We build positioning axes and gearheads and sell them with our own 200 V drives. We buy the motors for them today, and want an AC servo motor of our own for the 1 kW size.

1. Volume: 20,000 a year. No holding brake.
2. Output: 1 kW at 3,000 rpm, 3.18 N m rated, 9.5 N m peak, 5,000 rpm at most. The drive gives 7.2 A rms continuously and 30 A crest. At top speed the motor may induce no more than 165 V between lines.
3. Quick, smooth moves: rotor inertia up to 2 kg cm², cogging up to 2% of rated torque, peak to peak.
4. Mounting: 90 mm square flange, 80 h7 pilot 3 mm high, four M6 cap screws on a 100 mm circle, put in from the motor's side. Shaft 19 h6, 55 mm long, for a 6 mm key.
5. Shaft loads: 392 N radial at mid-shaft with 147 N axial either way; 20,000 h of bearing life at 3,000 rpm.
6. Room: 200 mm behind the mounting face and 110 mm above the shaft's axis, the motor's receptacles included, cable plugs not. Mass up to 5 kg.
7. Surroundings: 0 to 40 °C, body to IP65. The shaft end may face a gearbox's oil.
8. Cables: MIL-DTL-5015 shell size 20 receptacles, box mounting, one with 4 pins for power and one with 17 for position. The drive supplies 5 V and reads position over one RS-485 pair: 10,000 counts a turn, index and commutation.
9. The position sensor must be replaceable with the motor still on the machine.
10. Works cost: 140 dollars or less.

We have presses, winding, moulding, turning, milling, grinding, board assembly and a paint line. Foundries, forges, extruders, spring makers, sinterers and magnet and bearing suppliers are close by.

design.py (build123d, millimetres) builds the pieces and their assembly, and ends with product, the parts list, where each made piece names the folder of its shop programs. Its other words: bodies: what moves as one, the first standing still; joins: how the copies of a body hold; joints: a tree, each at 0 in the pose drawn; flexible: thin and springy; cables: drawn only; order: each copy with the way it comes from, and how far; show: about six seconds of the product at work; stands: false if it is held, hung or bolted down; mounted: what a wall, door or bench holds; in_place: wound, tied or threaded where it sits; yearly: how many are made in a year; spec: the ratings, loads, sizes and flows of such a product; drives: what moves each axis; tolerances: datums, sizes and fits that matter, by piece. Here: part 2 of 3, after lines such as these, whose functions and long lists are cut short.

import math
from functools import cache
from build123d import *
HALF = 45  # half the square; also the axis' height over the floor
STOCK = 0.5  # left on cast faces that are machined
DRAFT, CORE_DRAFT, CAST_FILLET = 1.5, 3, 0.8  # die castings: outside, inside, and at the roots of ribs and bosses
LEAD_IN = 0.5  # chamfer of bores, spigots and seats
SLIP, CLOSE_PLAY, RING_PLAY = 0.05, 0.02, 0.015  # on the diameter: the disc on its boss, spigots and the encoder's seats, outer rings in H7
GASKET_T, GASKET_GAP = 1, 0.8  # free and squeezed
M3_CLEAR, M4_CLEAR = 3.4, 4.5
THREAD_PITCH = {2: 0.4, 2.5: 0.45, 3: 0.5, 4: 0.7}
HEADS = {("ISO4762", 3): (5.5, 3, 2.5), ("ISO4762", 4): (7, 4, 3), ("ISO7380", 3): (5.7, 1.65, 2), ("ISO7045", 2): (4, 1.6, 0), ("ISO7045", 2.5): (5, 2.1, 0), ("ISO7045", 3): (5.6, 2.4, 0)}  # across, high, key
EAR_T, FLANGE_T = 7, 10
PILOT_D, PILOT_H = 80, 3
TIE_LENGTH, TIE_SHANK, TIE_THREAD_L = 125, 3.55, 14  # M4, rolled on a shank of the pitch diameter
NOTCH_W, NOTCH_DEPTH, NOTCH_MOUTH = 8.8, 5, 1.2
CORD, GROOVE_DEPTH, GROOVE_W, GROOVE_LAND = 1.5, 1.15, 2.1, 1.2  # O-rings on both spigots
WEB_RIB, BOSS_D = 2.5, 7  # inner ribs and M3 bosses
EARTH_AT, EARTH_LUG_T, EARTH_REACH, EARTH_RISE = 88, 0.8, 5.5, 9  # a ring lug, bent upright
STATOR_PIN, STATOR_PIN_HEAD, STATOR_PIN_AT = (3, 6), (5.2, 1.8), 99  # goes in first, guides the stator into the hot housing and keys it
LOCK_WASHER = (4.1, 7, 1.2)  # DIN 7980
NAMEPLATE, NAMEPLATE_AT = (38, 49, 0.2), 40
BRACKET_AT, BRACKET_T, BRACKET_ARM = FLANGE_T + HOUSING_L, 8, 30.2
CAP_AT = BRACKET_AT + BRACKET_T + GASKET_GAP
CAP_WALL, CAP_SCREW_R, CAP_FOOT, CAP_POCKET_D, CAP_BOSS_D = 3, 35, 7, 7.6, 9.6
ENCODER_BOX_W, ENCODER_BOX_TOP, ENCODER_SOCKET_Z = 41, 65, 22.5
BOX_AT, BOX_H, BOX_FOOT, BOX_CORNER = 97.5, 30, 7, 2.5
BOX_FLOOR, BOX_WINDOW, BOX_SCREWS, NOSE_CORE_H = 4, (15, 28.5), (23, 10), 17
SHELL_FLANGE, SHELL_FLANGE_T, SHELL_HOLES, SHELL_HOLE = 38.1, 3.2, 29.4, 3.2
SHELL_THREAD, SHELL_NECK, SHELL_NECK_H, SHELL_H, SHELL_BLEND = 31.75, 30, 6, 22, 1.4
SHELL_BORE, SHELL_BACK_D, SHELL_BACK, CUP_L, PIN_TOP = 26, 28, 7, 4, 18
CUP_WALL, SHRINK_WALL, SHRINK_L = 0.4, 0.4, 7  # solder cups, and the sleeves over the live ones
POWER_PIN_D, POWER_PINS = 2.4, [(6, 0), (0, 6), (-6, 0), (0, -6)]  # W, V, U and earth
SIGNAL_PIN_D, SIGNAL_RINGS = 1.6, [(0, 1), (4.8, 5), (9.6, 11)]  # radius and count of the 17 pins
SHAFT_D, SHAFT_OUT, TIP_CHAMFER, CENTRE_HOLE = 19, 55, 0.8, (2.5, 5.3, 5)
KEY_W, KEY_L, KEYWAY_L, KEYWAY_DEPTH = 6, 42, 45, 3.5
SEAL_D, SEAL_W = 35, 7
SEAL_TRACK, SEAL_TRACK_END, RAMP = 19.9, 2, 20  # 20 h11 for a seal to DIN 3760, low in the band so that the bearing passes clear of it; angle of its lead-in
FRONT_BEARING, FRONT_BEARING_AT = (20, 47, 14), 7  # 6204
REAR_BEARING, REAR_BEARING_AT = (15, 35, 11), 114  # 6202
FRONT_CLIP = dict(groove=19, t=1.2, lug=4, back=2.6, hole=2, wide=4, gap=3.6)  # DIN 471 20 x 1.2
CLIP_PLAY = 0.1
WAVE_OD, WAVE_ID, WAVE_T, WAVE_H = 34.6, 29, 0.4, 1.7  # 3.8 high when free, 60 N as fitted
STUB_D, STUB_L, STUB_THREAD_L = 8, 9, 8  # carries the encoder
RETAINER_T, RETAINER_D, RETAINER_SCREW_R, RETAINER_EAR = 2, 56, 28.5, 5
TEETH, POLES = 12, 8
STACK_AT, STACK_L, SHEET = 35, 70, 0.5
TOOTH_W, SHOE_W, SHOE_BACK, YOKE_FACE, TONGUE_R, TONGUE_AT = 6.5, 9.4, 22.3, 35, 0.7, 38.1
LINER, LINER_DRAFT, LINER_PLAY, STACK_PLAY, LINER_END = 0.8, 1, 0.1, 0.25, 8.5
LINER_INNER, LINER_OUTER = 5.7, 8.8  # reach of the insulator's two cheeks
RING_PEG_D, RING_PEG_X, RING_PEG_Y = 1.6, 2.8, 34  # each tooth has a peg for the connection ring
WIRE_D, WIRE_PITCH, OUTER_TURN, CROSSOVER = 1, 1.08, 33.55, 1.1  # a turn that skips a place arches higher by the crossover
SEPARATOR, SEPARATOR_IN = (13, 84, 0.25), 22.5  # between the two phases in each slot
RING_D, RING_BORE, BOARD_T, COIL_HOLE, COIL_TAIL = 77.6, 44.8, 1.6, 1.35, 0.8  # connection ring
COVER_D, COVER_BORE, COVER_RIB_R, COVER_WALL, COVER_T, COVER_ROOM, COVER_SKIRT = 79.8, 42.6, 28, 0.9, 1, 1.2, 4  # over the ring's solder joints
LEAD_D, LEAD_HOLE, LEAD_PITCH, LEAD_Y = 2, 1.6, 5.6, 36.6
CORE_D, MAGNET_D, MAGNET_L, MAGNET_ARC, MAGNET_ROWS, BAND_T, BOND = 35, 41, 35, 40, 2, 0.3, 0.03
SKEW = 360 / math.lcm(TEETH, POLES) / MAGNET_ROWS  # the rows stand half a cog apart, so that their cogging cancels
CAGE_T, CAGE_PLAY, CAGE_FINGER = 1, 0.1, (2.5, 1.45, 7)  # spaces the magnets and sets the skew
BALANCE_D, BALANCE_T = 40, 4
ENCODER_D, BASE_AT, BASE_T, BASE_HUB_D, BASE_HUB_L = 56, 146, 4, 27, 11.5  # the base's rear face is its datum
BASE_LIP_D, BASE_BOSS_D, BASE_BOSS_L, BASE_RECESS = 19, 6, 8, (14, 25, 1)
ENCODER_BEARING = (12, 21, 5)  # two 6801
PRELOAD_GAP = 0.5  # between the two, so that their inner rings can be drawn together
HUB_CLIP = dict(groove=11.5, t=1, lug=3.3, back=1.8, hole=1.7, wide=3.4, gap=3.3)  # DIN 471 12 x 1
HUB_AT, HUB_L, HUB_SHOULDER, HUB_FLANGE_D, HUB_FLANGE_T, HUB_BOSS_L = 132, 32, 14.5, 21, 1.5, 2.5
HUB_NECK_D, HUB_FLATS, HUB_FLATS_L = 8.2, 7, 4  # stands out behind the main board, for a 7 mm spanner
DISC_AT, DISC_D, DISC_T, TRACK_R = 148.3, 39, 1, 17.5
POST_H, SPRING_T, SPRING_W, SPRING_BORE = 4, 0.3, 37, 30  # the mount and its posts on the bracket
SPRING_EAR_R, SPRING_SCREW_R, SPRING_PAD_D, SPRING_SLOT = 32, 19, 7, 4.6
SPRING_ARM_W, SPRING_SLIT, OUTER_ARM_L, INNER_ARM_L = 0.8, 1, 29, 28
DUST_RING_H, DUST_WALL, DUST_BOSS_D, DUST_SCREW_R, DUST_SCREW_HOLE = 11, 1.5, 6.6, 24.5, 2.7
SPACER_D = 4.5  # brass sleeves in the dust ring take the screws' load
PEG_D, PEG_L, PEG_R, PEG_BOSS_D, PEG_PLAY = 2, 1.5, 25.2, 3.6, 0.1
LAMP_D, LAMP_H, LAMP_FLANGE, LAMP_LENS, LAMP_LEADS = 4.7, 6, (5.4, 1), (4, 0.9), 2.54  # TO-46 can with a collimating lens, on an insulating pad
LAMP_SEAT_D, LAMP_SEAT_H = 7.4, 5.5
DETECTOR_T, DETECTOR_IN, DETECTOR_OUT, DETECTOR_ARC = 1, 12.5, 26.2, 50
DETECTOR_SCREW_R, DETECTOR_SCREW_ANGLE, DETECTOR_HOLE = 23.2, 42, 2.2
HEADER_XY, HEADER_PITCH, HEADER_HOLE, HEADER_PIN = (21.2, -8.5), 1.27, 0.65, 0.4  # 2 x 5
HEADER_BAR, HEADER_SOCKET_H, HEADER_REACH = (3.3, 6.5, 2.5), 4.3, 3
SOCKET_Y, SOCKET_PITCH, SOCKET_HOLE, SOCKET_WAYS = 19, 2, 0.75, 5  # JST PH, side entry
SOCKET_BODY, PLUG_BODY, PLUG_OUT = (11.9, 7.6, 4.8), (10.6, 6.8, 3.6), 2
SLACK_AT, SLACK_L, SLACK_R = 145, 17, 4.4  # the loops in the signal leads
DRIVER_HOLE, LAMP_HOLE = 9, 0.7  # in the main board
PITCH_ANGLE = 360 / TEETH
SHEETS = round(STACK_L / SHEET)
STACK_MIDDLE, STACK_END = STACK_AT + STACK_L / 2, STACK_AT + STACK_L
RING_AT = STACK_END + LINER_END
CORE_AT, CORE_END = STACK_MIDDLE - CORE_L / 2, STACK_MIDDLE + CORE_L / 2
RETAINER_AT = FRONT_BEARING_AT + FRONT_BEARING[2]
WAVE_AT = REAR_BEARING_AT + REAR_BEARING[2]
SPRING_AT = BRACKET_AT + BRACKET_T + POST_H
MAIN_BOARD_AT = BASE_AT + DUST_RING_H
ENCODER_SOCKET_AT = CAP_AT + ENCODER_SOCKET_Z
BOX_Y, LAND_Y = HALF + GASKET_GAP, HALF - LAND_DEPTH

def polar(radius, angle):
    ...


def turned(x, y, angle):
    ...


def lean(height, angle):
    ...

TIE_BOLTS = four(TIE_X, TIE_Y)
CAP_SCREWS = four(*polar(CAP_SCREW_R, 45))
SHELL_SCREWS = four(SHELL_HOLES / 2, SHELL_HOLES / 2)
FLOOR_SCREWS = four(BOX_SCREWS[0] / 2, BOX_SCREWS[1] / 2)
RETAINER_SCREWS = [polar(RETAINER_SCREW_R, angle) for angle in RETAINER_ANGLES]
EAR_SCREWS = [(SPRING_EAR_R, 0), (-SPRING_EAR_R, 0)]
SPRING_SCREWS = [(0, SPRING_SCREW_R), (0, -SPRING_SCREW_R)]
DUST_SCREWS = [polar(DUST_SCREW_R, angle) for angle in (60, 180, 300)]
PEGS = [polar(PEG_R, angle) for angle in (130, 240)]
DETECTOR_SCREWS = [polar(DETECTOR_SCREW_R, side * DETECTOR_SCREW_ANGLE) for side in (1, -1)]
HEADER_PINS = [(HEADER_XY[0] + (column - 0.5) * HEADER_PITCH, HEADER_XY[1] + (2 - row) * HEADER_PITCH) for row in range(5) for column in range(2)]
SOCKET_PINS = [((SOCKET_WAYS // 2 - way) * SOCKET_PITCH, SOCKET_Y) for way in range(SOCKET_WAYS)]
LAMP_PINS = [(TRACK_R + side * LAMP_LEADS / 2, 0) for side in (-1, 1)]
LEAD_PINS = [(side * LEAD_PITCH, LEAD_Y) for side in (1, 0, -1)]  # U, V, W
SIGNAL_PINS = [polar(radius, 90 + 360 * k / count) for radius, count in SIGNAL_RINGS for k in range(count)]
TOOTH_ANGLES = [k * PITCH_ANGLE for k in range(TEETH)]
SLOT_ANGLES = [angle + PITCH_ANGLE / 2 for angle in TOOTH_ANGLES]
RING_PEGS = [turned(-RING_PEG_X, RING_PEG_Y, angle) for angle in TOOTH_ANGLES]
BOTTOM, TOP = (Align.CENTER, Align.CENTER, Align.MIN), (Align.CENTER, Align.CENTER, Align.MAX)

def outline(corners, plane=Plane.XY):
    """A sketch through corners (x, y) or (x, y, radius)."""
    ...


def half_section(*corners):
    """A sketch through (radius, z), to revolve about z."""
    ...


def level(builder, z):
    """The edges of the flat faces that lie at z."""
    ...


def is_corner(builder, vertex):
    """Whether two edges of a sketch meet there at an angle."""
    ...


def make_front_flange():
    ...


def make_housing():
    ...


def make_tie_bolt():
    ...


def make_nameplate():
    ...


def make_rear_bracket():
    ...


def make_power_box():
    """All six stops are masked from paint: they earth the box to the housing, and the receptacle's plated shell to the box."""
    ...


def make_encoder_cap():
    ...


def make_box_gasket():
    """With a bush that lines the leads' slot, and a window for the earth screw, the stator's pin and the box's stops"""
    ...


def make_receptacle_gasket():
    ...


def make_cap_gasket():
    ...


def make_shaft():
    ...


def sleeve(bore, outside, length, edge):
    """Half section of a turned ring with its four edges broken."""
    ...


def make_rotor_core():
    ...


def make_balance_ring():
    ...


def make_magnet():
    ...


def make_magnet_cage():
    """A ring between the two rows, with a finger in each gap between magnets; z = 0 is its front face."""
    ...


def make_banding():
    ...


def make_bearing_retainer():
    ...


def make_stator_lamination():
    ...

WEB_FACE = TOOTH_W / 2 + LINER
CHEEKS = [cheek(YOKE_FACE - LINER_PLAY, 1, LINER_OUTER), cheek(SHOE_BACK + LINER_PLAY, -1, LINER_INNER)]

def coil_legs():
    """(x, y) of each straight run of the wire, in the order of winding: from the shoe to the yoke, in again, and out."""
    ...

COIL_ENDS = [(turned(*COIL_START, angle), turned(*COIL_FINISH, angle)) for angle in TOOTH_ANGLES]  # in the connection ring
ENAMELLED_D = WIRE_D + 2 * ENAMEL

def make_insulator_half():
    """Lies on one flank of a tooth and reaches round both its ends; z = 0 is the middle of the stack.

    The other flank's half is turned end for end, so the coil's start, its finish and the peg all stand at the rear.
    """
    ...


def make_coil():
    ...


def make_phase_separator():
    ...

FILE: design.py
def make_slot_resin():
    """What fills one slot, which lies along +y; the resin between the turns, and round the end turns and joints, is left out"""
    half, (_, outer_tip, outer_lip, _), (_, _, inner_lip, _) = PITCH_ANGLE / 2, *CHEEKS
    web = WEB_FACE + WIRE_PITCH / 2
    flank = [turned(x, y, half) for x, y in ((LINER_OUTER + BOND, YOKE_FACE - LINER_PLAY), (outer_tip[0] + BOND, outer_lip[1] - BOND), (web, YOKE_FACE - LINER_PLAY - LINER - BOND),
                                             (web, inner_lip[1] + BOND), (inner_lip[0], inner_lip[1] + BOND))]
    turns = [turned(x, y, math.copysign(half, x)) for x, y in coil_legs()]
    with BuildPart() as resin:
        with BuildSketch() as room:
            add(outline([*flank, *((-x, y) for x, y in flank[::-1])]))
            with Locations(turns):
                Circle(ENAMELLED_D / 2 + BOND, mode=Mode.SUBTRACT)
            with Locations((0, SEPARATOR_IN + SEPARATOR[0] / 2)):
                Rectangle(SEPARATOR[2] + 2 * BOND, SEPARATOR[0] + 2 * BOND, mode=Mode.SUBTRACT)
        extrude(room.faces().sort_by(SortBy.AREA)[-1], STACK_L, dir=(0, 0, 1))
    return resin.part


def make_connection_ring():
    with BuildPart() as ring:
        with BuildSketch():
            Circle(RING_D / 2)
            Circle(RING_BORE / 2, mode=Mode.SUBTRACT)
            with Locations([pin for ends in COIL_ENDS for pin in ends]):
                Circle(COIL_HOLE / 2, mode=Mode.SUBTRACT)
            with Locations(RING_PEGS):
                Circle((RING_PEG_D + PEG_PLAY) / 2, mode=Mode.SUBTRACT)
            with Locations(LEAD_PINS):
                Circle(LEAD_HOLE / 2, mode=Mode.SUBTRACT)
        extrude(amount=BOARD_T)
    return ring.part


def make_ring_cover():
    """Keeps the live joints from housing and bracket; z = 0 is the connection ring's rear face, on which its rib stands."""
    outer, inner, top = COVER_D / 2, COVER_BORE / 2, COVER_ROOM + COVER_T
    slope = lean(COVER_SKIRT + top, 0.6)
    with BuildPart() as cover:
        revolve(half_section((inner, -COVER_SKIRT), (inner + COVER_WALL, -COVER_SKIRT), (inner + COVER_WALL + slope, COVER_ROOM, 0.3),
                             (COVER_RIB_R, COVER_ROOM, 0.3), (COVER_RIB_R, 0), (COVER_RIB_R + COVER_WALL, 0), (COVER_RIB_R + COVER_WALL, COVER_ROOM, 0.3),
                             (outer - COVER_WALL - slope, COVER_ROOM, 0.3), (outer - COVER_WALL, -COVER_SKIRT), (outer, -COVER_SKIRT), (outer - slope, top, 0.8), (inner + slope, top, 0.8)), Axis.Z)
    return cover.part


# ---- Encoder
BASE_POST_L = BASE_AT - SPRING_AT - SPRING_T
BASE_SEAT_D, BASE_SEAT_L = ENCODER_BEARING[1] + CLOSE_PLAY, 2 * ENCODER_BEARING[2] + PRELOAD_GAP
RECESS_IN, RECESS_OUT = DETECTOR_IN + 1, DETECTOR_OUT - 0.5


@cache
def base_casting():
    """z = 0 is the rear face, which carries the detector and the dust ring."""
    front, bore = Plane.XY.offset(-BASE_T), BASE_SEAT_D / 2 - 0.3
    with BuildPart() as casting:
        with Locations((0, 0, STOCK)):
            Cone(ENCODER_D / 2 - 0.2, ENCODER_D / 2, BASE_T + STOCK, align=TOP)
        with BuildSketch(front):
            Circle(BASE_HUB_D / 2 + 0.4)
        extrude(amount=BASE_T - BASE_HUB_L, taper=CORE_DRAFT)
        with BuildSketch(front):
            with PolarLocations(SPRING_SCREW_R, 2, 90):
                Circle(BOSS_D / 2)
        extrude(amount=BASE_T - BASE_POST_L, taper=CORE_DRAFT)
        with BuildSketch(front):
            with PolarLocations(BASE_HUB_D / 2 + 1, 2, 90):
                Rectangle(BOSS_D - 1, WEB_RIB + 0.5)
        extrude(amount=BASE_T - BASE_BOSS_L, taper=CORE_DRAFT)
        with BuildSketch(front):
            with Locations(DUST_SCREWS):
                Circle(BASE_BOSS_D / 2)
        extrude(amount=BASE_T - BASE_BOSS_L, taper=CORE_DRAFT)
        revolve(half_section((0, STOCK), (bore, STOCK), (bore - 0.5, STOCK - BASE_SEAT_L), (BASE_LIP_D / 2 - 0.3, STOCK - BASE_SEAT_L), (BASE_LIP_D / 2 - 0.45, -BASE_HUB_L), (0, -BASE_HUB_L)), Axis.Z, mode=Mode.SUBTRACT)
        fillet([edge for edge in level(casting, -BASE_T) if edge.length < 2 * ENCODER_D], CAST_FILLET)
        # room under the detector board's copper and solder joints
        with BuildSketch(Plane.XY.offset(STOCK)) as recess:
            Circle(RECESS_OUT)
            Circle(RECESS_IN, mode=Mode.SUBTRACT)
            Rectangle(ENCODER_D, BASE_RECESS[1], align=(Align.MIN, Align.CENTER), mode=Mode.INTERSECT)
            fillet(recess.vertices(), 1)
        extrude(amount=-STOCK - BASE_RECESS[2], taper=10, mode=Mode.SUBTRACT)
    return casting.part


def make_encoder_base():
    seat = BASE_SEAT_D / 2
    with BuildPart() as base:
        add(base_casting())
        split(bisect_by=Plane.XY, keep=Keep.BOTTOM)
        revolve(half_section((0, 0), (seat + LEAD_IN, 0), (seat, -LEAD_IN), (seat, -BASE_SEAT_L), (BASE_LIP_D / 2, -BASE_SEAT_L), (BASE_LIP_D / 2, -BASE_HUB_L), (0, -BASE_HUB_L)), Axis.Z, mode=Mode.SUBTRACT)
        for places, size in ((SPRING_SCREWS, 3), (DUST_SCREWS, 2.5), (DETECTOR_SCREWS, 2), (PEGS, PEG_D + PEG_PLAY)):
            with Locations(places):
                Hole(size / 2)
    return base.part


HUB_GROOVE = (BASE_AT - BASE_SEAT_L - HUB_CLIP["t"] - CLIP_PLAY - HUB_AT, BASE_AT - BASE_SEAT_L - HUB_AT)
HUB_SOCKET_L = STUB_L + 1.5


def hub_profile():
    """(radius, z) from the end on the shaft: bearing seat, shoulder, the disc's flange and its boss, and the neck."""
    seat, boss, shoulder, flange = (ENCODER_BEARING[0] - CLOSE_PLAY) / 2, (ENCODER_BEARING[0] - SLIP) / 2, BASE_AT - HUB_AT, DISC_AT - HUB_AT
    return [(seat - LEAD_IN, 0), (seat, LEAD_IN), (seat, shoulder), (HUB_SHOULDER / 2, shoulder), (HUB_SHOULDER / 2, flange - HUB_FLANGE_T), (HUB_FLANGE_D / 2, flange - HUB_FLANGE_T), (HUB_FLANGE_D / 2, flange),
            (boss, flange), (boss, flange + HUB_BOSS_L - LEAD_IN), (boss - LEAD_IN, flange + HUB_BOSS_L), (HUB_NECK_D / 2, flange + HUB_BOSS_L), (HUB_NECK_D / 2, HUB_L - LEAD_IN), (HUB_NECK_D / 2 - LEAD_IN, HUB_L)]


def make_encoder_hub():
    """By its flats it is turned to any angle on the shaft, and held while its screw is tightened: this sets the commutation zero."""
    with BuildPart() as hub:
        revolve(half_section(*hub_profile(), (M4_CLEAR / 2, HUB_L), (M4_CLEAR / 2, HUB_SOCKET_L), (STUB_D / 2, HUB_SOCKET_L), (STUB_D / 2, LEAD_IN), (STUB_D / 2 + LEAD_IN, 0)), Axis.Z)
        revolve(half_section(*((HUB_CLIP["groove"] / 2, z) for z in HUB_GROOVE), *((HUB_FLANGE_D, z) for z in HUB_GROOVE[::-1])), Axis.Z, mode=Mode.SUBTRACT)
        with BuildSketch(Plane.XY.offset(HUB_L)):
            Circle(HUB_NECK_D)
            Rectangle(2 * HUB_NECK_D, HUB_FLATS, mode=Mode.SUBTRACT)
        extrude(amount=-HUB_FLATS_L, mode=Mode.SUBTRACT)
    return hub.part


def make_encoder_mount():
    """A flat spring whose four screw pads each sit in the middle of a slit arm. The slots trim the zero.

    It gives 100 N/mm across the shaft, so 0.03 of run-out puts 3 N on the encoder's bearings; against turning it has 1000 N m/rad.
    """
    span, slit = 2 * SPRING_EAR_R + SPRING_ARM_W, SPRING_PAD_D / 2 + SPRING_SLIT - SPRING_ARM_W / 2
    with BuildPart() as mount:
        with BuildSketch() as flat:
            for angle in (0, 90):
                RectangleRounded(span, SPRING_W, 1.5, angle)
            fillet([v for v in flat.vertices() if abs(abs(v.X) - abs(v.Y)) < 0.01], 5)
            # the outer arms, to the bracket, bend along x
            with PolarLocations(SPRING_EAR_R - (SPRING_ARM_W + slit) / 2, 2):
                RectangleRounded(slit, OUTER_ARM_L, 1, mode=Mode.SUBTRACT)
            with Locations(EAR_SCREWS):
                SlotCenterToCenter(SPRING_SLOT - M3_CLEAR, SPRING_PAD_D, 90)
                SlotOverall(SPRING_SLOT, M3_CLEAR, 90, mode=Mode.SUBTRACT)
            # the inner arms, to the base, bend along y
            RectangleRounded(INNER_ARM_L, 2 * SPRING_SCREW_R - SPRING_ARM_W, 1, mode=Mode.SUBTRACT)
            Circle(SPRING_BORE / 2, mode=Mode.SUBTRACT)
            with GridLocations(0, 2 * SPRING_SCREW_R + SPRING_ARM_W + SPRING_SLIT, 1, 2):
                SlotOverall(INNER_ARM_L, SPRING_SLIT, mode=Mode.SUBTRACT)
            with Locations(SPRING_SCREWS):
                Circle(SPRING_PAD_D / 2 + SPRING_SLIT, mode=Mode.SUBTRACT)
                Rectangle(2 * SPRING_PAD_D, SPRING_ARM_W)
                Circle(SPRING_PAD_D / 2)
                Circle(M3_CLEAR / 2, mode=Mode.SUBTRACT)
            fillet([v for v in flat.vertices() if any(abs(v.X - x) < SPRING_PAD_D and abs(v.Y - y) < SPRING_PAD_D and is_corner(flat, v) for x, y in EAR_SCREWS + SPRING_SCREWS)], 0.4)
        extrude(amount=SPRING_T)
    return mount.part


def make_dust_ring():
    """Shuts the disc in between base and main board, and holds the lamp over the track."""
    outer, slope, top = ENCODER_D / 2, 0.6, Plane.XY.offset(DUST_RING_H)
    with BuildPart() as ring:
        revolve(half_section((outer - DUST_WALL + lean(DUST_RING_H, slope), 0), (outer - lean(DUST_RING_H, slope), 0), (outer, DUST_RING_H), (outer - DUST_WALL, DUST_RING_H)), Axis.Z)
        with BuildSketch(top):
            with Locations(DUST_SCREWS):
                Circle(DUST_BOSS_D / 2)
            with Locations(PEGS):
                Circle(PEG_BOSS_D / 2)
        extrude(amount=-DUST_RING_H, taper=slope)
        with BuildSketch(top):
            with Locations(((TRACK_R + outer - 1) / 2, 0)):
                Rectangle(outer - 1 - TRACK_R, LAMP_SEAT_D - 1)
        extrude(amount=-2, taper=slope)
        with BuildSketch(top):
            with Locations((TRACK_R, 0)):
                Circle(LAMP_SEAT_D / 2)
        extrude(amount=-LAMP_SEAT_H, taper=slope)
        with BuildSketch(top):
            with Locations(DUST_SCREWS):
                Circle((SPACER_D + PEG_PLAY) / 2 + lean(DUST_RING_H, slope))
            with Locations((TRACK_R, 0)):
                Circle(LAMP_D / 2 + 0.1)
        extrude(amount=-DUST_RING_H, taper=slope, mode=Mode.SUBTRACT)
        with Locations((TRACK_R, 0, DUST_RING_H)):
            Cylinder(LAMP_FLANGE[0] / 2 + 0.1, LAMP_FLANGE[1], align=TOP, mode=Mode.SUBTRACT)
        with Locations(PEGS):
            Cylinder(PEG_D / 2, PEG_L, align=TOP)
            with Locations((0, 0, DUST_RING_H)):
                Cylinder(PEG_D / 2, PEG_L, align=BOTTOM)
    return ring.part


def detector_outline():
    with BuildSketch() as sector:
        Circle(DETECTOR_OUT)
        Circle(DETECTOR_IN, mode=Mode.SUBTRACT)
        add(outline([(0, 0), polar(ENCODER_D, -DETECTOR_ARC), polar(ENCODER_D, DETECTOR_ARC)]), mode=Mode.INTERSECT)
        fillet([v for v in sector.vertices() if abs(v.Y) > 1], 1)
    return sector.sketch


def make_detector_board():
    with BuildPart() as board:
        extrude(detector_outline(), DETECTOR_T)
        for places, size in ((DETECTOR_SCREWS, DETECTOR_HOLE), (HEADER_PINS, HEADER_HOLE)):
            with Locations(places):
                Hole(size / 2)
    return board.part


def make_main_board():
    with BuildPart() as board:
        Cylinder(ENCODER_D / 2, BOARD_T, align=BOTTOM)
        Hole(DRIVER_HOLE / 2)
        for places, size in ((DUST_SCREWS, DUST_SCREW_HOLE), (PEGS, PEG_D + PEG_PLAY), (HEADER_PINS, HEADER_HOLE), (SOCKET_PINS, SOCKET_HOLE), (LAMP_PINS, LAMP_HOLE)):
            with Locations(places):
                Hole(size / 2)
    return board.part


# ---- Bought parts
def make_code_disc():
    with BuildPart() as disc:
        Cylinder(DISC_D / 2, DISC_T, align=BOTTOM)
        Hole(ENCODER_BEARING[0] / 2)
    return disc.part


def make_lamp():
    lens, rise = LAMP_LENS
    with BuildPart() as lamp:
        revolve(half_section((0, 0), (LAMP_FLANGE[0] / 2, 0), (LAMP_FLANGE[0] / 2, LAMP_FLANGE[1]), (LAMP_D / 2, LAMP_FLANGE[1]), (LAMP_D / 2, LAMP_H - rise, 0.3), (0, LAMP_H - rise)), Axis.Z)
        with BuildSketch(Plane.XZ):
            with BuildLine():
                Polyline((0, LAMP_H), (0, LAMP_H - rise), (lens / 2, LAMP_H - rise))
                TangentArc((0, LAMP_H), (lens / 2, LAMP_H - rise), tangent=(1, 0))
            make_face()
        revolve(axis=Axis.Z)
        with GridLocations(LAMP_LEADS, 0, 2, 1):
            Cylinder(0.22, 4, align=TOP)
    return lamp.part


def make_spacer():
    with BuildPart() as spacer:
        revolve(sleeve(DUST_SCREW_HOLE, SPACER_D, DUST_RING_H, 0.1), Axis.Z)
    return spacer.part


def make_header():
    """z = 0 is the detector board's top; the pins plug into the socket under the main board."""
    gap, tail = DUST_RING_H - DETECTOR_T - HEADER_SOCKET_H, DETECTOR_T + 0.4
    with BuildPart() as header:
        with Locations((0, 0, 0), (0, 0, gap - HEADER_BAR[2] - 0.3)):
            Box(*HEADER_BAR, align=BOTTOM)
        with Locations((0, 0, -tail)):
            with GridLocations(HEADER_PITCH, HEADER_PITCH, 2, 5):
                Box(HEADER_PIN, HEADER_PIN, tail + gap + HEADER_REACH, align=BOTTOM)
    return header.part


def make_header_socket():
    """z = 0 is the main board's underside."""
    with BuildPart() as socket:
        Box(*HEADER_BAR[:2], HEADER_SOCKET_H, align=TOP)
        with GridLocations(HEADER_PITCH, HEADER_PITCH, 2, 5):
            Box(HEADER_PIN, HEADER_PIN, BOARD_T + 0.8, align=BOTTOM)
            with Locations((0, 0, -HEADER_SOCKET_H)):
                Box(HEADER_PIN, HEADER_PIN, HEADER_REACH + 0.6, align=BOTTOM, mode=Mode.SUBTRACT)
    return socket.part


def make_board_socket():
    """The origin is the middle pin on the board; the mouth faces +y."""
    with BuildPart() as socket:
        with Locations((0, -1.3, 0)):
            Box(*SOCKET_BODY, align=(Align.CENTER, Align.MIN, Align.MIN))
        with Locations((0, SOCKET_BODY[1] - 1.3, SOCKET_BODY[2] / 2)):
            Box(PLUG_BODY[0], PLUG_BODY[1] - PLUG_OUT, PLUG_BODY[2], align=(Align.CENTER, Align.MAX, Align.CENTER), mode=Mode.SUBTRACT)
            Box(2, PLUG_BODY[1] - PLUG_OUT, SOCKET_BODY[2], align=(Align.CENTER, Align.MAX, Align.MIN), mode=Mode.SUBTRACT)  # keyway
        with GridLocations(SOCKET_PITCH, 0, SOCKET_WAYS, 1):
            Box(0.5, 0.5, 3.4, align=TOP)
    return socket.part


def make_lead_plug():
    """The origin is the middle of the face where the wires leave."""
    with BuildPart() as plug:
        Box(*PLUG_BODY, align=(Align.CENTER, Align.MAX, Align.CENTER))
        Box(1.8, PLUG_BODY[1], SOCKET_BODY[2] / 2, align=(Align.CENTER, Align.MAX, Align.MIN))  # key
        Box(SOCKET_BODY[0], 1, PLUG_BODY[2], align=(Align.CENTER, Align.MAX, Align.CENTER))  # grip
    return plug.part


def make_receptacle_shell():
    thread, bore = SHELL_THREAD / 2, SHELL_BORE / 2
    with BuildPart() as shell:
        with BuildSketch():
            RectangleRounded(SHELL_FLANGE, SHELL_FLANGE, (SHELL_FLANGE - SHELL_HOLES) / 2)
        extrude(amount=SHELL_FLANGE_T)
        fillet(shell.edges().group_by(Axis.Z)[-1], SHELL_BLEND)
        revolve(half_section((0, -SHELL_BACK), (SHELL_BACK_D / 2, -SHELL_BACK), (SHELL_BACK_D / 2, 1), (thread + 1, 1), (thread + 1, SHELL_FLANGE_T), (SHELL_NECK / 2, SHELL_FLANGE_T, SHELL_BLEND),
                             (SHELL_NECK / 2, SHELL_NECK_H), (thread, SHELL_NECK_H + 0.9), (thread, SHELL_H - 0.9), (thread - 0.9, SHELL_H), (0, SHELL_H)), Axis.Z)
        Hole(bore)
        with Locations((0, -bore, SHELL_NECK_H)):
            Box(2.2, 2.4, SHELL_H - SHELL_NECK_H - 2, align=BOTTOM)  # polarising key
        with Locations(SHELL_SCREWS):
            Hole(SHELL_HOLE / 2)
    return shell.part


def make_receptacle_insert(pins, d):
    with BuildPart() as insert:
        with Locations((0, 0, -SHELL_BACK)):
            Cylinder(SHELL_BORE / 2, SHELL_BACK + SHELL_NECK_H, align=BOTTOM)
        with Locations(pins):
            Hole(d / 2)
    return insert.part


def make_receptacle_pin(d):
    """With its solder cup below the insert."""
    r, cup, end = d / 2, d / 2 + CUP_WALL, -SHELL_BACK - CUP_L
    with BuildPart() as pin:
        revolve(half_section((0, PIN_TOP), (r, PIN_TOP, 0.9 * r), (r, -SHELL_BACK), (cup, -SHELL_BACK), (cup, end), (r - 0.1, end), (r - 0.1, end + 1), (0, end + 1)), Axis.Z)
    return pin.part


def make_cup_sleeve():
    """As shrunk; z = 0 is the insert's back."""
    with BuildPart() as tube:
        Cylinder(POWER_PIN_D / 2 + CUP_WALL + SHRINK_WALL, SHRINK_L, align=TOP)
        Hole(POWER_PIN_D / 2 + CUP_WALL)
    return tube.part


def make_lock_washer():
    bore, outside, t = LOCK_WASHER
    with BuildPart() as washer:
        Cylinder(outside / 2, t, align=BOTTOM)
        Hole(bore / 2)
        Box(outside, 0.4, t, align=(Align.MIN, Align.CENTER, Align.MIN), mode=Mode.SUBTRACT)
    return washer.part


def make_earth_lug():
    with BuildPart() as lug:
        with BuildSketch():
            Circle(4)
            Rectangle(3.2, EARTH_REACH + 1.6, align=(Align.CENTER, Align.MIN))
            Circle(4.3 / 2, mode=Mode.SUBTRACT)
        extrude(amount=EARTH_LUG_T)
        with Locations((0, EARTH_REACH + 1.6, 0)):
            Box(2, EARTH_LUG_T, EARTH_RISE - 4, align=(Align.CENTER, Align.MAX, Align.MIN))
        with Locations((0, EARTH_REACH, EARTH_RISE)):
            Cylinder(1.7, 4.5, align=TOP)
            Hole(0.9, 4)
    return lug.part


def make_stator_pin():
    """The head stands on z = 0."""
    (d, length), (across, high) = STATOR_PIN, STATOR_PIN_HEAD
    with BuildPart() as pin:
        revolve(half_section((0, -length), (d / 2 - 0.15, -length), (d / 2, 0.5 - length), (d / 2, 0), (across / 2, 0), (across / 2, high, 0.9 * high), (0, high)), Axis.Z)
    return pin.part


def make_key():
    with BuildPart() as key:
        with BuildSketch():
            SlotOverall(KEY_L, KEY_W, 90)
        extrude(amount=KEY_W)
        chamfer(key.edges().group_by(Axis.Z)[0] + key.edges().group_by(Axis.Z)[-1], 0.3)
    return key.part


def make_oil_seal():
    """The closed side lies on z = 0; the lip and its garter spring face +z."""
    r, h, w = SEAL_TRACK / 2, (SEAL_D - SEAL_TRACK) / 2, SEAL_W
    case = [(0.93, 0), (1, 0.1), (1, 0.9), (0.93, 1), (0.72, 1), (0.68, 0.95), (0.68, 0.28)]
    lip = [(0.3, 0.28), (0.25, 0.42), (0.3, 0.56), (0.3, 0.76), (0.5, 0.8), (0.5, 0.92), (0.45, 0.97), (0.2, 0.97), (0, 0.72), (0.205, 0.28), (0.22, 0)]
    with BuildPart() as seal:
        with BuildSketch(Plane.XZ):
            add(outline([*((r + a * h, b * w) for a, b in case), *((r + a * w, b * w) for a, b in lip)]))
            with Locations((r + 0.34 * w, 0.66 * w)):
                Circle(0.07 * w)
        revolve(axis=Axis.Z)
    return seal.part


def make_inner_ring(bore, outside, width):
    with BuildPart() as ring:
        revolve(sleeve(bore, bore + 0.32 * (outside - bore), width, 0.3), Axis.Z)
        with Locations((0, 0, width / 2)):
            Torus((bore + outside) / 4, 0.14 * (outside - bore) + 0.02, mode=Mode.SUBTRACT)  # raceway
    return ring.part


def make_outer_ring(bore, outside, width):
    inner, land, r = (bore + 0.34 * (outside - bore)) / 2, (bore + 0.75 * (outside - bore)) / 2, outside / 2
    half = [(inner, 0.3), (land, 0.3), (land, 0), (r - 0.3, 0), (r, 0.3)]
    with BuildPart() as ring:
        revolve(half_section(*half, *((x, width - z) for x, z in half[::-1])), Axis.Z)
        with Locations((0, 0, width / 2)):
            Torus((bore + outside) / 4, 0.14 * (outside - bore))
    return ring.part


def make_circlip(groove, t, lug, back, hole, wide, gap):
    inner, across = groove / 2, (gap + wide) / 2
    with BuildPart() as clip:
        with BuildSketch() as flat:
            with Locations((0, 0.2 * back)):
                Circle(inner + 0.8 * back)
            with Locations((-across, -0.6 * inner), (across, -0.6 * inner)):
                Rectangle(wide, inner + lug, align=(Align.CENTER, Align.MAX))
            Circle(inner + lug, mode=Mode.INTERSECT)
            Circle(inner, mode=Mode.SUBTRACT)
            Rectangle(gap, inner + 2 * lug, align=(Align.CENTER, Align.MAX), mode=Mode.SUBTRACT)
            fillet(flat.vertices(), 0.15 * back)
            down = math.sqrt((inner + lug - hole) ** 2 - across**2)
            with Locations((-across, -down), (across, -down)):
                Circle(hole / 2, mode=Mode.SUBTRACT)
        extrude(amount=t)
    return clip.part


def make_wave_washer():
    wave = (WAVE_H - WAVE_T) / 2
    rims = [Edge.make_spline([(*polar(d / 2, a), wave + wave * math.cos(math.radians(3 * a))) for a in range(0, 360, 10)], periodic=True) for d in (WAVE_ID, WAVE_OD)]
    with BuildPart() as washer:
        extrude(Face.make_surface_from_curves(*rims), WAVE_T, dir=(0, 0, 1))
    return washer.part


def make_o_ring(bore):
    with BuildPart() as ring:
        Torus((bore + CORD) / 2, CORD / 2)
    return ring.part


@cache
def make_screw(standard, size, length):
    """The head stands on z = 0; it has a hexagon socket or a cross recess."""
    across, high, key = HEADS[standard, size]
    edge = {"ISO4762": 0.1, "ISO7380": 0.85, "ISO7045": 0.6}[standard] * high
    with BuildPart() as screw:
        revolve(half_section((0, -length), (0.38 * size, -length), (size / 2, 0.12 * size - length), (size / 2, 0), (across / 2, 0), (across / 2, high, edge), (0, high)), Axis.Z)
        with BuildSketch(Plane.XY.offset(high)):
            if key:
                RegularPolygon(key / 2, 6, major_radius=False)
            else:
                Rectangle(size, size / 4)
                Rectangle(size / 4, size)
        extrude(amount=-0.55 * high, mode=Mode.SUBTRACT)
    return screw.part


# ---- Places
MOTOR = Plane((0, 0, HALF), x_dir=(-1, 0, 0), z_dir=(0, 1, 0)).location
FORWARD, BACKWARD, UP, DOWN = [0, -1, 0], [0, 1, 0], [0, 0, 1], [0, 0, -1]


def at(station, x=0, y=0, turn=0):
    return MOTOR * Location((x, y, station), (0, 0, turn))


def reverse(station, x=0, y=0):
    """As at(), with the piece's z toward the shaft's tip."""
    return MOTOR * Location((x, y, station), (0, 180, 0))


def upright(height, station, x=0, y=0):
    """On top of the motor, at a height over the axis."""
    return Location((x, station + y, HALF + height))


def point(place):
    return [round(v, 3) for v in place.position]


def outward(angle):
    x, y = polar(1, angle)
    return [-x, 0, y]


POWER_Y, SIGNAL_Y = BOX_Y + BOX_H + GASKET_GAP, ENCODER_BOX_TOP + GASKET_GAP
RECEPTACLES = [(POWER_Y, BOX_AT), (SIGNAL_Y, ENCODER_SOCKET_AT)]
SQUEEZE = (GASKET_T + GASKET_GAP) / 2  # from a gasket's underside, as drawn, to the face that lies on it

IN_SLOT = Plane((-SEPARATOR[2] / 2, SEPARATOR_IN + SEPARATOR[0] / 2, 0), x_dir=(0, 1, 0), z_dir=(1, 0, 0)).location
O_RING_IN = GROOVE_LAND + GROOVE_W / 2
ENCODER_BEARINGS_AT = (BASE_AT - BASE_SEAT_L, BASE_AT - ENCODER_BEARING[2])  # on the lip, and flush with the rear face
BOARD_TOP = MAIN_BOARD_AT + BOARD_T
PLUG_Y, PLUG_AT = SOCKET_Y + SOCKET_BODY[1] - 1.3 + PLUG_OUT, BOARD_TOP + SOCKET_BODY[2] / 2
MAGNET_PLACES = [(STACK_MIDDLE + way * (CAGE_T + MAGNET_L) / 2, k * 360 / POLES + way * SKEW / 2) for k in range(POLES) for way in (-1, 1)]  # station and angle of each middle

if __name__ == "__main__":
    lamination, insulator, coil, magnet = make_stator_lamination(), make_insulator_half(), make_coil(), make_magnet()
    balance_ring, shell, shell_gasket = make_balance_ring(), make_receptacle_shell(), make_receptacle_gasket()
    power_pin, signal_pin = make_receptacle_pin(POWER_PIN_D), make_receptacle_pin(SIGNAL_PIN_D)
    separator, resin, spacer, cup_sleeve = make_phase_separator(), make_slot_resin(), make_spacer(), make_cup_sleeve()
    tie_bolt, small_inner, small_outer = make_tie_bolt(), make_inner_ring(*ENCODER_BEARING), make_outer_ring(*ENCODER_BEARING)
    assembly = Compound(children=[
        at(FLANGE_T) * make_housing(),  # Housing-1
        at(0) * make_front_flange(),  # Front flange-1
        at(BRACKET_AT) * make_rear_bracket(),  # Rear bracket-1
        at(CAP_AT) * make_encoder_cap(),  # Encoder cap-1
        upright(BOX_Y, BOX_AT) * make_power_box(),  # Power box-1
        upright(HALF, NAMEPLATE_AT) * make_nameplate(),  # Nameplate-1
        *[reverse(NOTCH_DEPTH, x, y) * tie_bolt for x, y in TIE_BOLTS],  # Tie bolt
        at(FLANGE_T + O_RING_IN) * make_o_ring(76),  # Front O-ring-1
        at(BRACKET_AT - O_RING_IN) * make_o_ring(77),  # Rear O-ring-1
        reverse(SEAL_W - PILOT_H) * make_oil_seal(),  # Oil seal-1
        at(0) * make_shaft(),  # Shaft-1
        upright(SHAFT_D / 2 - KEYWAY_DEPTH, KEYWAY_L - SHAFT_OUT - KEY_L / 2) * make_key(),  # Key-1
        at(CORE_AT) * make_rotor_core(),  # Rotor core-1
        *[at(station) * balance_ring for station in (CORE_AT - BALANCE_T, CORE_END)],  # Balance ring
        at(STACK_MIDDLE - CAGE_T / 2) * make_magnet_cage(),  # Magnet cage-1
        *[at(station - MAGNET_L / 2, turn=angle - MAGNET_ARC / 2) * magnet for station, angle in MAGNET_PLACES],  # Magnet
        at(CORE_AT) * make_banding(),  # Banding-1
        at(FRONT_BEARING_AT) * make_inner_ring(*FRONT_BEARING),  # Front bearing inner ring-1
        at(FRONT_BEARING_AT) * make_outer_ring(*FRONT_BEARING),  # Front bearing outer ring-1
        reverse(FRONT_BEARING_AT) * make_circlip(**FRONT_CLIP),  # Shaft circlip-1
        at(RETAINER_AT) * make_bearing_retainer(),  # Bearing retainer-1
        *[at(RETAINER_AT + RETAINER_T, x, y) * make_screw("ISO7380", 3, 8) for x, y in RETAINER_SCREWS],  # Retainer screw
        at(REAR_BEARING_AT) * make_inner_ring(*REAR_BEARING),  # Rear bearing inner ring-1
        at(REAR_BEARING_AT) * make_outer_ring(*REAR_BEARING),  # Rear bearing outer ring-1
        at(WAVE_AT) * make_wave_washer(),  # Wave washer-1
        *[at(STACK_AT + k * SHEET, turn=angle) * lamination for angle in TOOTH_ANGLES for k in range(SHEETS)],  # Stator lamination
        *[at(STACK_MIDDLE, turn=angle) * Rot(0, flip, 0) * insulator for angle in TOOTH_ANGLES for flip in (0, 180)],  # Insulator half
        *[at(STACK_MIDDLE, turn=angle) * coil for angle in TOOTH_ANGLES],  # Coil
        *[at(STACK_MIDDLE, turn=angle) * IN_SLOT * separator for angle in SLOT_ANGLES],  # Phase separator
        *[at(STACK_AT, turn=angle) * resin for angle in SLOT_ANGLES],  # Slot resin
        at(RING_AT) * make_connection_ring(),  # Connection ring-1
        at(RING_AT + BOARD_T) * make_ring_cover(),  # Ring cover-1
        upright(LAND_Y, STATOR_PIN_AT) * make_stator_pin(),  # Stator pin-1
        upright(BOX_Y - SQUEEZE, BOX_AT) * make_box_gasket(),  # Box gasket-1
        *[upright(BOX_Y + BOX_FLOOR, BOX_AT, x, y) * make_screw("ISO4762", 3, 10) for x, y in FLOOR_SCREWS],  # Box screw
        upright(LAND_Y, EARTH_AT) * make_earth_lug(),  # Earth lug-1
        upright(LAND_Y + EARTH_LUG_T, EARTH_AT) * make_lock_washer(),  # Lock washer-1
        upright(LAND_Y + EARTH_LUG_T + LOCK_WASHER[2], EARTH_AT) * make_screw("ISO4762", 4, 6),  # Earth screw-1
        *[upright(height - SQUEEZE, station) * shell_gasket for height, station in RECEPTACLES],  # Receptacle gasket
        upright(*RECEPTACLES[0]) * shell,  # Power receptacle shell-1
        upright(*RECEPTACLES[0]) * make_receptacle_insert(POWER_PINS, POWER_PIN_D),  # Power receptacle insert-1
        *[upright(*RECEPTACLES[0], x, y) * power_pin for x, y in POWER_PINS],  # Power receptacle pin
        *[upright(POWER_Y - SHELL_BACK, BOX_AT, x, y) * cup_sleeve for x, y in POWER_PINS[:3]],  # Cup sleeve
        upright(*RECEPTACLES[1]) * shell,  # Encoder receptacle shell-1
        upright(*RECEPTACLES[1]) * make_receptacle_insert(SIGNAL_PINS, SIGNAL_PIN_D),  # Encoder receptacle insert-1
        *[upright(*RECEPTACLES[1], x, y) * signal_pin for x, y in SIGNAL_PINS],  # Encoder receptacle pin
        *[upright(height + SHELL_FLANGE_T, station, x, y) * make_screw("ISO7045", 3, 10) for height, station in RECEPTACLES for x, y in SHELL_SCREWS],  # Receptacle screw
        at(CAP_AT - SQUEEZE) * make_cap_gasket(),  # Cap gasket-1
        *[at(CAP_AT + CAP_FOOT, x, y) * make_screw("ISO4762", 3, 14) for x, y in CAP_SCREWS],  # Cap screw
        at(BASE_AT) * make_encoder_base(),  # Encoder base-1
        at(SPRING_AT) * make_encoder_mount(),  # Encoder mount-1
        *[reverse(SPRING_AT, x, y) * make_screw("ISO7380", 3, 6) for x, y in SPRING_SCREWS],  # Mount screw
        *[at(SPRING_AT + SPRING_T, x, y) * make_screw("ISO7380", 3, 6) for x, y in EAR_SCREWS],  # Mount screw
        *[at(station) * small_inner for station in ENCODER_BEARINGS_AT],  # Encoder bearing inner ring
        *[at(station) * small_outer for station in ENCODER_BEARINGS_AT],  # Encoder bearing outer ring
        at(HUB_AT) * make_encoder_hub(),  # Encoder hub-1
        reverse(BASE_AT - BASE_SEAT_L) * make_circlip(**HUB_CLIP),  # Hub circlip-1
        at(HUB_AT + HUB_L) * make_screw("ISO4762", 4, 30),  # Hub screw-1
        at(DISC_AT) * make_code_disc(),  # Code disc-1
        at(BASE_AT) * make_detector_board(),  # Detector board-1
        *[at(BASE_AT + DETECTOR_T, x, y) * make_screw("ISO7045", 2, 5) for x, y in DETECTOR_SCREWS],  # Detector screw
        at(BASE_AT + DETECTOR_T, *HEADER_XY) * make_header(),  # Stacking header-1
        at(BASE_AT) * make_dust_ring(),  # Dust ring-1
        *[at(BASE_AT, x, y) * spacer for x, y in DUST_SCREWS],  # Board spacer
        at(MAIN_BOARD_AT, *HEADER_XY) * make_header_socket(),  # Header socket-1
        reverse(MAIN_BOARD_AT, TRACK_R) * make_lamp(),  # Encoder LED-1
        at(MAIN_BOARD_AT) * make_main_board(),  # Main board-1
        *[at(BOARD_TOP, x, y) * make_screw("ISO7045", 2.5, 20) for x, y in DUST_SCREWS],  # Board screw
        at(BOARD_TOP, 0, SOCKET_Y) * make_board_socket(),  # Board socket-1
        at(PLUG_AT, 0, PLUG_Y) * make_lead_plug(),  # Lead plug-1
    ])


def copies(name, count, first=1):
    return [f"{name}-{first + k}" for k in range(count)]


def sheet(tooth, k):
    return f"Stator lamination-{tooth % TEETH * SHEETS + k + 1}"


def put(names, way=None, travel=30):
    step = {"put": [names] if isinstance(names, str) else names}
    return {**step, "from": way, "travel": travel} if way else step


def tooth_steps(tooth):
    angle = TOOTH_ANGLES[tooth]
    return [put(sheet(tooth, 0)), *(put(sheet(tooth, k), BACKWARD, 3) for k in range(1, SHEETS)),
            put(f"Insulator half-{2 * tooth + 1}", outward(angle), 12), put(f"Insulator half-{2 * tooth + 2}", outward(angle + 180), 12), {"put": [f"Coil-{tooth + 1}"], "in_place": "wound"}]


def lead(d, colour, *points):
    return {"d": d, "finish": f"{colour} plastic", "through": [["frame", point(place), way] for place, way in points]}


def slack_loops(x, pin):
    """Three runs under the receptacle, which fan out to its pins: they let the cap stand 70 back while the plug is pushed in or pulled."""
    low, rear, last = PLUG_Y + SLACK_R, SLACK_AT + SLACK_L, ENCODER_SOCKET_AT + pin[1] + SLACK_R
    bends = [(PLUG_AT - SLACK_R, 0, FORWARD), (SLACK_AT, 0, FORWARD), (SLACK_AT - SLACK_R, 1, UP), (SLACK_AT, 2, BACKWARD), (rear, 2, BACKWARD), (rear + SLACK_R, 3, UP), (rear, 4, FORWARD), (last, 4, FORWARD)]
    return [(at(station, x if k < 4 else -pin[0], low + rise * SLACK_R), way) for k, (station, rise, way) in enumerate(bends)]


def cup(receptacle, pin, below=CUP_L):
    return upright(receptacle[0] - SHELL_BACK - below, receptacle[1], *pin), UP


PAINT = "#26282b paint"
POWER_UNIT, SIGNAL_UNIT = "circular receptacle MS3102A20-4P, 4 pins, 500 V 23 A", "circular receptacle MS3102A20-29P, 17 pins, 500 V 13 A"
POWER_RECEPTACLE = ["Power receptacle shell-1", "Power receptacle insert-1", *copies("Power receptacle pin", len(POWER_PINS))]
SIGNAL_RECEPTACLE = ["Encoder receptacle shell-1", "Encoder receptacle insert-1", *copies("Encoder receptacle pin", len(SIGNAL_PINS))]
MAGNETS = copies("Magnet", POLES * MAGNET_ROWS)
SPIGOT_LANDS = (GROOVE_LAND / 2, GROOVE_LAND + GROOVE_W + 0.2)  # before and behind the O-ring

product = {
    "name": "AC servo motor, 1 kW, 90 mm flange",
    "yearly": 20000,
    "pieces": {
        "Housing": {"folder": "housing", "material": "aluminium 6063-T6", "finish": PAINT},
        "Front flange": {"folder": "front_flange", "material": "aluminium A380", "finish": "aluminium"},  # only the machined face is bright; the cast faces are painted black
        "Rear bracket": {"folder": "rear_bracket", "material": "aluminium A380", "finish": PAINT,
                         "threads": [{"male": False, "d": 4, "pitch": THREAD_PITCH[4], "from": [x, y, 0], "to": [x, y, BRACKET_T]} for x, y in TIE_BOLTS]},
        "Encoder cap": {"folder": "encoder_cap", "material": "aluminium A380", "finish": PAINT},
        "Power box": {"folder": "power_box", "material": "aluminium A380", "finish": PAINT},
        "Tie bolt": {"folder": "tie_bolt", "material": "bolt steel 23MnB4", "finish": "blackened steel",  # zinc with a black passivation
                     "threads": [{"male": True, "d": 4, "pitch": THREAD_PITCH[4], "from": [0, 0, -TIE_LENGTH], "to": [0, 0, TIE_THREAD_L - TIE_LENGTH]}]},
        "Nameplate": {"folder": "nameplate", "material": "PET", "finish": "#b9c0c8 plastic"},
        "Shaft": {"folder": "shaft", "material": "steel C45", "finish": "steel"},
        "Rotor core": {"folder": "rotor_core", "material": "structural steel S355", "finish": "steel"},
        "Balance ring": {"folder": "balance_ring", "material": "brass C360", "finish": "brass"},
        "Bearing retainer": {"folder": "bearing_retainer", "material": "structural steel S355", "finish": "zinc steel"},
        "Stator lamination": {"folder": "stator_lamination", "material": "electrical steel M400-50A", "finish": "steel"},
        "Insulator half": {"folder": "insulator_half", "material": "PBT-GF30 V0", "finish": "white plastic"},
        "Coil": {"folder": "coil", "material": "copper", "finish": "copper"},
        "Phase separator": {"folder": "phase_separator", "material": "PET", "finish": "#e8e0c8 plastic", "flexible": True},  # faced with aramid paper, class F
        "Magnet cage": {"folder": "magnet_cage", "material": "PBT-GF30", "finish": "black plastic"},
        "Connection ring": {"folder": "connection_ring", "material": "FR4", "finish": "green"},
        "Ring cover": {"folder": "ring_cover", "material": "PA6-GF30 V0", "finish": "white plastic"},
        "Box gasket": {"folder": "box_gasket", "material": "rubber NBR", "finish": "black rubber"},
        "Receptacle gasket": {"folder": "receptacle_gasket", "material": "rubber NBR", "finish": "black rubber"},
        "Cap gasket": {"folder": "cap_gasket", "material": "rubber NBR", "finish": "black rubber"},
        "Encoder base": {"folder": "encoder_base", "material": "aluminium A380", "finish": "aluminium"},
        "Encoder hub": {"folder": "encoder_hub", "material": "stainless steel 303", "finish": "stainless steel"},
        "Encoder mount": {"folder": "encoder_mount", "material": "stainless spring steel 301", "finish": "stainless steel", "flexible": True},
        "Dust ring": {"folder": "dust_ring", "material": "PBT-GF30 V0", "finish": "black plastic"},
        "Detector board": {"folder": "detector_board", "material": "FR4", "finish": "green"},
        "Main board": {"folder": "main_board", "material": "FR4", "finish": "green"},
        "Magnet": {"bought": "neodymium arc magnet N45SH, R20.5 x R17.5 x 35, 40 degrees", "material": "neodymium", "finish": "nickel", "grams": 10.4},
        "Banding": {"bought": "aramid roving in epoxy, 0.3 thick", "material": "aramid", "finish": "#c9a227 plastic", "grams": 3.7, "flexible": True},  # limp as it is wound, hard once cured
        "Slot resin": {"bought": "epoxy impregnating resin, class F, poured under vacuum", "material": "epoxy", "finish": "#a8641e plastic", "grams": 2.4},
        "Key": {"bought": "parallel key DIN6885 A 6 x 6 x 42, steel C45", "material": "steel C45", "finish": "steel", "grams": 11.4},
        "Stator pin": {"bought": "round-head grooved pin ISO 8746, 3 x 6", "material": "steel", "finish": "zinc steel", "grams": 0.55},
        "Oil seal": {"bought": "rotary shaft seal 20 x 35 x 7, type A, FKM", "material": "rubber FKM", "finish": "black rubber", "grams": 10},
        "Front O-ring": {"bought": "ORING 76x1.5"},
        "Rear O-ring": {"bought": "ORING 77x1.5"},
        "Front bearing inner ring": {"bought": "BEARING 6204"},
        "Front bearing outer ring": {"bought": "BEARING 6204"},
        "Rear bearing inner ring": {"bought": "BEARING 6202"},
        "Rear bearing outer ring": {"bought": "BEARING 6202"},
        "Encoder bearing inner ring": {"bought": "BEARING 6801"},
        "Encoder bearing outer ring": {"bought": "BEARING 6801"},
        "Wave washer": {"bought": "wave spring washer for bearing 6202, 34.6 x 29 x 0.4, 60 N", "material": "spring steel", "finish": "bright steel", "grams": 0.878, "flexible": True},
        "Shaft circlip": {"bought": "shaft circlip DIN 471 20 x 1.2, groove 19 x 1.3", "material": "spring steel", "finish": "blackened spring steel", "grams": 1.308, "flexible": True},
        "Hub circlip": {"bought": "shaft circlip DIN 471 12 x 1, groove 11.5 x 1.1", "material": "spring steel", "finish": "blackened spring steel", "grams": 0.5, "flexible": True},
        "Code disc": {"bought": "glass code disc 39 x 12 x 1, 2500 lines, index, 8-pole commutation", "material": "glass", "finish": "clear", "grams": 2.7},
        # parallel within about 2 degrees, the light blurs the disc's 0.022 bars by 0.014 over the gap of 0.4
        "Encoder LED": {"bought": "collimated infrared encoder LED iC-TL85, TO-46 with lens, 850 nm, 50 mA", "material": "nickel-plated steel, glass", "finish": "nickel", "grams": 0.3},
        "Stacking header": {"bought": "stacking pin header 2x5, 1.27 mm pitch, 5.4 high", "material": "brass pins in nylon", "finish": "black plastic", "grams": 0.3},
        "Header socket": {"bought": "pin socket 2x5, 1.27 mm pitch, 4.3 high", "material": "bronze contacts in nylon", "finish": "black plastic", "grams": 0.2},
        "Board spacer": {"bought": "brass round spacer M2.5 x 11, plain, bore 2.7, outside 4.5", "material": "brass", "finish": "nickel", "grams": 0.95},
        "Cup sleeve": {"bought": "heat-shrink sleeve 4.8 / 2.4, 7 long, 600 V, 125 C", "material": "polyolefin", "finish": "black plastic", "grams": 0.04},
        "Board socket": {"bought": "board connector JST S5B-PH-K, 5 pins, 100 V 2 A", "material": "brass pins in nylon", "finish": "white plastic", "grams": 0.4},
        "Lead plug": {"bought": "crimp plug JST PHR-5, 5 pins, 100 V 2 A", "material": "bronze contacts in nylon", "finish": "white plastic", "grams": 0.3},
        "Earth lug": {"bought": "bare ring terminal 1.25 mm2, M4, bent", "material": "copper, tinned", "finish": "tin", "grams": 0.7},
        # both shells have the standard's conductive olive plating
        "Power receptacle shell": {"bought": POWER_UNIT, "material": "aluminium", "finish": "#30352f paint", "grams": 25},
        "Power receptacle insert": {"bought": POWER_UNIT, "material": "phenolic", "finish": "#1d2a4a plastic", "grams": 11},
        "Power receptacle pin": {"bought": POWER_UNIT, "material": "brass", "finish": "silver", "grams": 1.2},
        "Encoder receptacle shell": {"bought": SIGNAL_UNIT, "material": "aluminium", "finish": "#30352f paint", "grams": 25},
        "Encoder receptacle insert": {"bought": SIGNAL_UNIT, "material": "phenolic", "finish": "#1d2a4a plastic", "grams": 11},
        "Encoder receptacle pin": {"bought": SIGNAL_UNIT, "material": "brass", "finish": "silver", "grams": 0.5},
        # every screw but the earth screw goes in with thread locker
        "Retainer screw": {"bought": "ISO7380 M3x8"},
        "Box screw": {"bought": "ISO4762 M3x10"},
        "Earth screw": {"bought": "ISO4762 M4x6", "finish": "zinc steel"},
        "Lock washer": {"bought": "spring lock washer M4, DIN 7980, square section, 4.1 x 7 x 1.2", "material": "spring steel", "finish": "zinc steel", "grams": 0.2},
        "Receptacle screw": {"bought": "ISO7045 M3x10", "finish": "blackened steel"},
        "Cap screw": {"bought": "ISO4762 M3x14", "finish": "blackened steel"},
        "Mount screw": {"bought": "ISO7380 M3x6"},
        "Hub screw": {"bought": "ISO4762 M4x30"},
        "Detector screw": {"bought": "ISO7045 M2x5"},
        "Board screw": {"bought": "ISO7045 M2.5x20"},
    },
    "bodies": {
        "frame": ["Housing-1"],
        "rotor": ["Shaft-1", "Key-1", "Rotor core-1", *copies("Balance ring", 2), "Magnet cage-1", *MAGNETS, "Banding-1", "Front bearing inner ring-1", "Rear bearing inner ring-1", "Shaft circlip-1",
                  "Encoder hub-1", *copies("Encoder bearing inner ring", 2), "Hub circlip-1", "Hub screw-1", "Code disc-1"],
    },
    "joins": [
        # each tooth is bonded sheet to sheet; four laser spots on each outer seam close the ring, and the housing is shrunk over it
        *([sheet(tooth, k), sheet(tooth, k + 1), "glue"] for tooth in range(TEETH) for k in range(SHEETS - 1)),
        *([sheet(tooth, k), sheet(tooth + 1, k), "weld"] for tooth in range(TEETH) for k in range(SHEETS // 8, SHEETS, SHEETS // 4)),
        [sheet(0, SHEETS // 2), "Housing-1", "press"],
        ["Stator pin-1", "Housing-1", "press"],
        # the resin bonds coils, separators and insulators to each other and to every sheet
        *([f"Insulator half-{k + 1}", sheet(k // 2, SHEETS // 2), "glue"] for k in range(2 * TEETH)),
        *([f"Coil-{k // 2 + 1}", f"Insulator half-{k + 1}", "linked"] for k in range(2 * TEETH)),
        *([f"Slot resin-{k + 1}", name, "glue"] for k in range(TEETH) for name in (f"Phase separator-{k + 1}", f"Insulator half-{2 * k + 2}", f"Coil-{k + 1}", f"Coil-{(k + 1) % TEETH + 1}")),
        *([coil_name, "Connection ring-1", "solder"] for coil_name in copies("Coil", TEETH)),
        ["Ring cover-1", "Connection ring-1", "glue"],
        *([name, "Shaft-1", "press"] for name in ("Key-1", "Rotor core-1", *copies("Balance ring", 2), "Front bearing inner ring-1", "Rear bearing inner ring-1")),
        *([name, "Rotor core-1", "glue"] for name in (*copies("Balance ring", 2), "Magnet cage-1")),
        *([name, other, "glue"] for name in MAGNETS for other in ("Rotor core-1", "Banding-1")),
        ["Oil seal-1", "Front flange-1", "press"],
        *([name, "Encoder hub-1", "glue"] for name in copies("Encoder bearing inner ring", 2)),
        *([name, "Encoder base-1", "glue"] for name in copies("Encoder bearing outer ring", 2)),
        ["Code disc-1", "Encoder hub-1", "glue"],
        ["Stacking header-1", "Detector board-1", "solder"],
        *([name, "Main board-1", "solder"] for name in ("Header socket-1", "Encoder LED-1", "Board socket-1")),
        ["Lead plug-1", "Board socket-1", "press"],  # a friction lock that the hand pulls apart
        *([f"Cup sleeve-{k}", f"Power receptacle pin-{k}", "press"] for k in (1, 2, 3)),  # shrunk on
        ["Nameplate-1", "Housing-1", "glue"],
    ],
    "joints": [{"name": "shaft", "type": "hinge", "on": "frame", "moves": "rotor", "at": [0, 0, HALF], "axis": BACKWARD}],
    # 4 x 21 turns a phase and warm, skewed magnets give 0.48 N m per ampere: 3.18 N m at 6.6 A, 9.5 N m at 20.5 A as the teeth saturate; 148 V at 5000 rpm
    "drives": [{"joint": "shaft", "by": ["Coil-1", "Magnet-1"], "rated": 3.18, "peak": 9.5, "speed": 30000, "brake": False}],
    # Rails, both from the servo drive in its cabinet, which has the breaker, the overload trip and the contactor of the stop circuit:
    #   200 V three-phase, 7.2 A rated, 30 A crest: power receptacle A, B, C -> leads U, V, W (1.25 mm2) -> connection ring -> 12 coils in star
    #   earth: power receptacle D -> lug and screw of its own on the housing's bare land -> bare stops of the power box -> receptacle's shell
    #   5 V, 0.1 A: encoder receptacle H, G -> plug -> main board -> header -> detector board, whose chip regulates the lamp
    #   position: detector -> counter -> controller -> RS-485 pair -> encoder receptacle K, L; frame ground on J. No brake, fan or thermal sensor.
    "cables": [
        # each power lead has 40 more of slack, laid round the well, so that the receptacle lifts off
        *(lead(LEAD_D, colour, (at(RING_AT, x, y), FORWARD), (at(RING_AT - 7, x, y + 7), UP), (at(RING_AT - 7, x, BOX_Y + 1), UP), cup(RECEPTACLES[0], pin, SHRINK_L), cup(RECEPTACLES[0], pin))
          for colour, (x, y), pin in zip(("red", "white", "black"), LEAD_PINS, POWER_PINS[2::-1])),
        lead(LEAD_D, "green", (upright(LAND_Y + EARTH_RISE, EARTH_AT, 0, EARTH_REACH), UP), cup(RECEPTACLES[0], POWER_PINS[3])),
        *(lead(1.1, colour, (at(PLUG_AT, x, PLUG_Y), UP), *slack_loops(x, SIGNAL_PINS[pin]), cup(RECEPTACLES[1], SIGNAL_PINS[pin]))
          for colour, (x, _), pin in zip(("red", "black", "green", "blue", "violet"), SOCKET_PINS, (10, 11, 0, 12, 13))),
    ],
    "order": [
        *({"group": f"tooth {tooth + 1}", "steps": tooth_steps(tooth)} for tooth in range(TEETH)),
        # the teeth close in on a mandrel all at once, so that tongues and grooves meet
        {"group": "stator", "steps": [*(put(f"@tooth {tooth + 1}", FORWARD, 94) for tooth in range(TEETH)), put(copies("Phase separator", TEETH), FORWARD, 90)]},
        {"group": "flange", "steps": [
            put("Front flange-1"), put(["Front bearing inner ring-1", "Front bearing outer ring-1"], BACKWARD, 20), put("Bearing retainer-1", BACKWARD, 25),
            put(copies("Retainer screw", 3), BACKWARD, 40), put("Front O-ring-1", BACKWARD, 20)]},
        # the magnets are bonded unmagnetised, and magnetised once they are banded; the shaft is pressed into the front bearing, whose inner ring is held up through the seal's bore
        {"group": "rotor", "steps": [
            put("Shaft-1"), put("Balance ring-1", BACKWARD, 115), put("Rotor core-1", BACKWARD, 110), put("Magnet cage-1", BACKWARD, 85), put("Balance ring-2", BACKWARD, 40),
            *(put(name, outward(angle), 10) for name, (_, angle) in zip(MAGNETS, MAGNET_PLACES)),
            {"put": ["Banding-1"], "in_place": "wound"},
            put(["Rear bearing inner ring-1", "Rear bearing outer ring-1"], BACKWARD, 30), put("@flange", FORWARD, 90), put("Shaft circlip-1", FORWARD, 125)]},
        {"group": "bracket", "steps": [put("Rear bracket-1"), put("Rear O-ring-1", FORWARD, 15), put("Wave washer-1", FORWARD, 20)]},
        {"group": "detector", "steps": [put("Detector board-1"), put("Stacking header-1", BACKWARD, 5)]},
        {"group": "main board", "steps": [put("Main board-1"), put(["Encoder LED-1", "Header socket-1"], FORWARD, 8), put("Board socket-1", BACKWARD, 8)]},
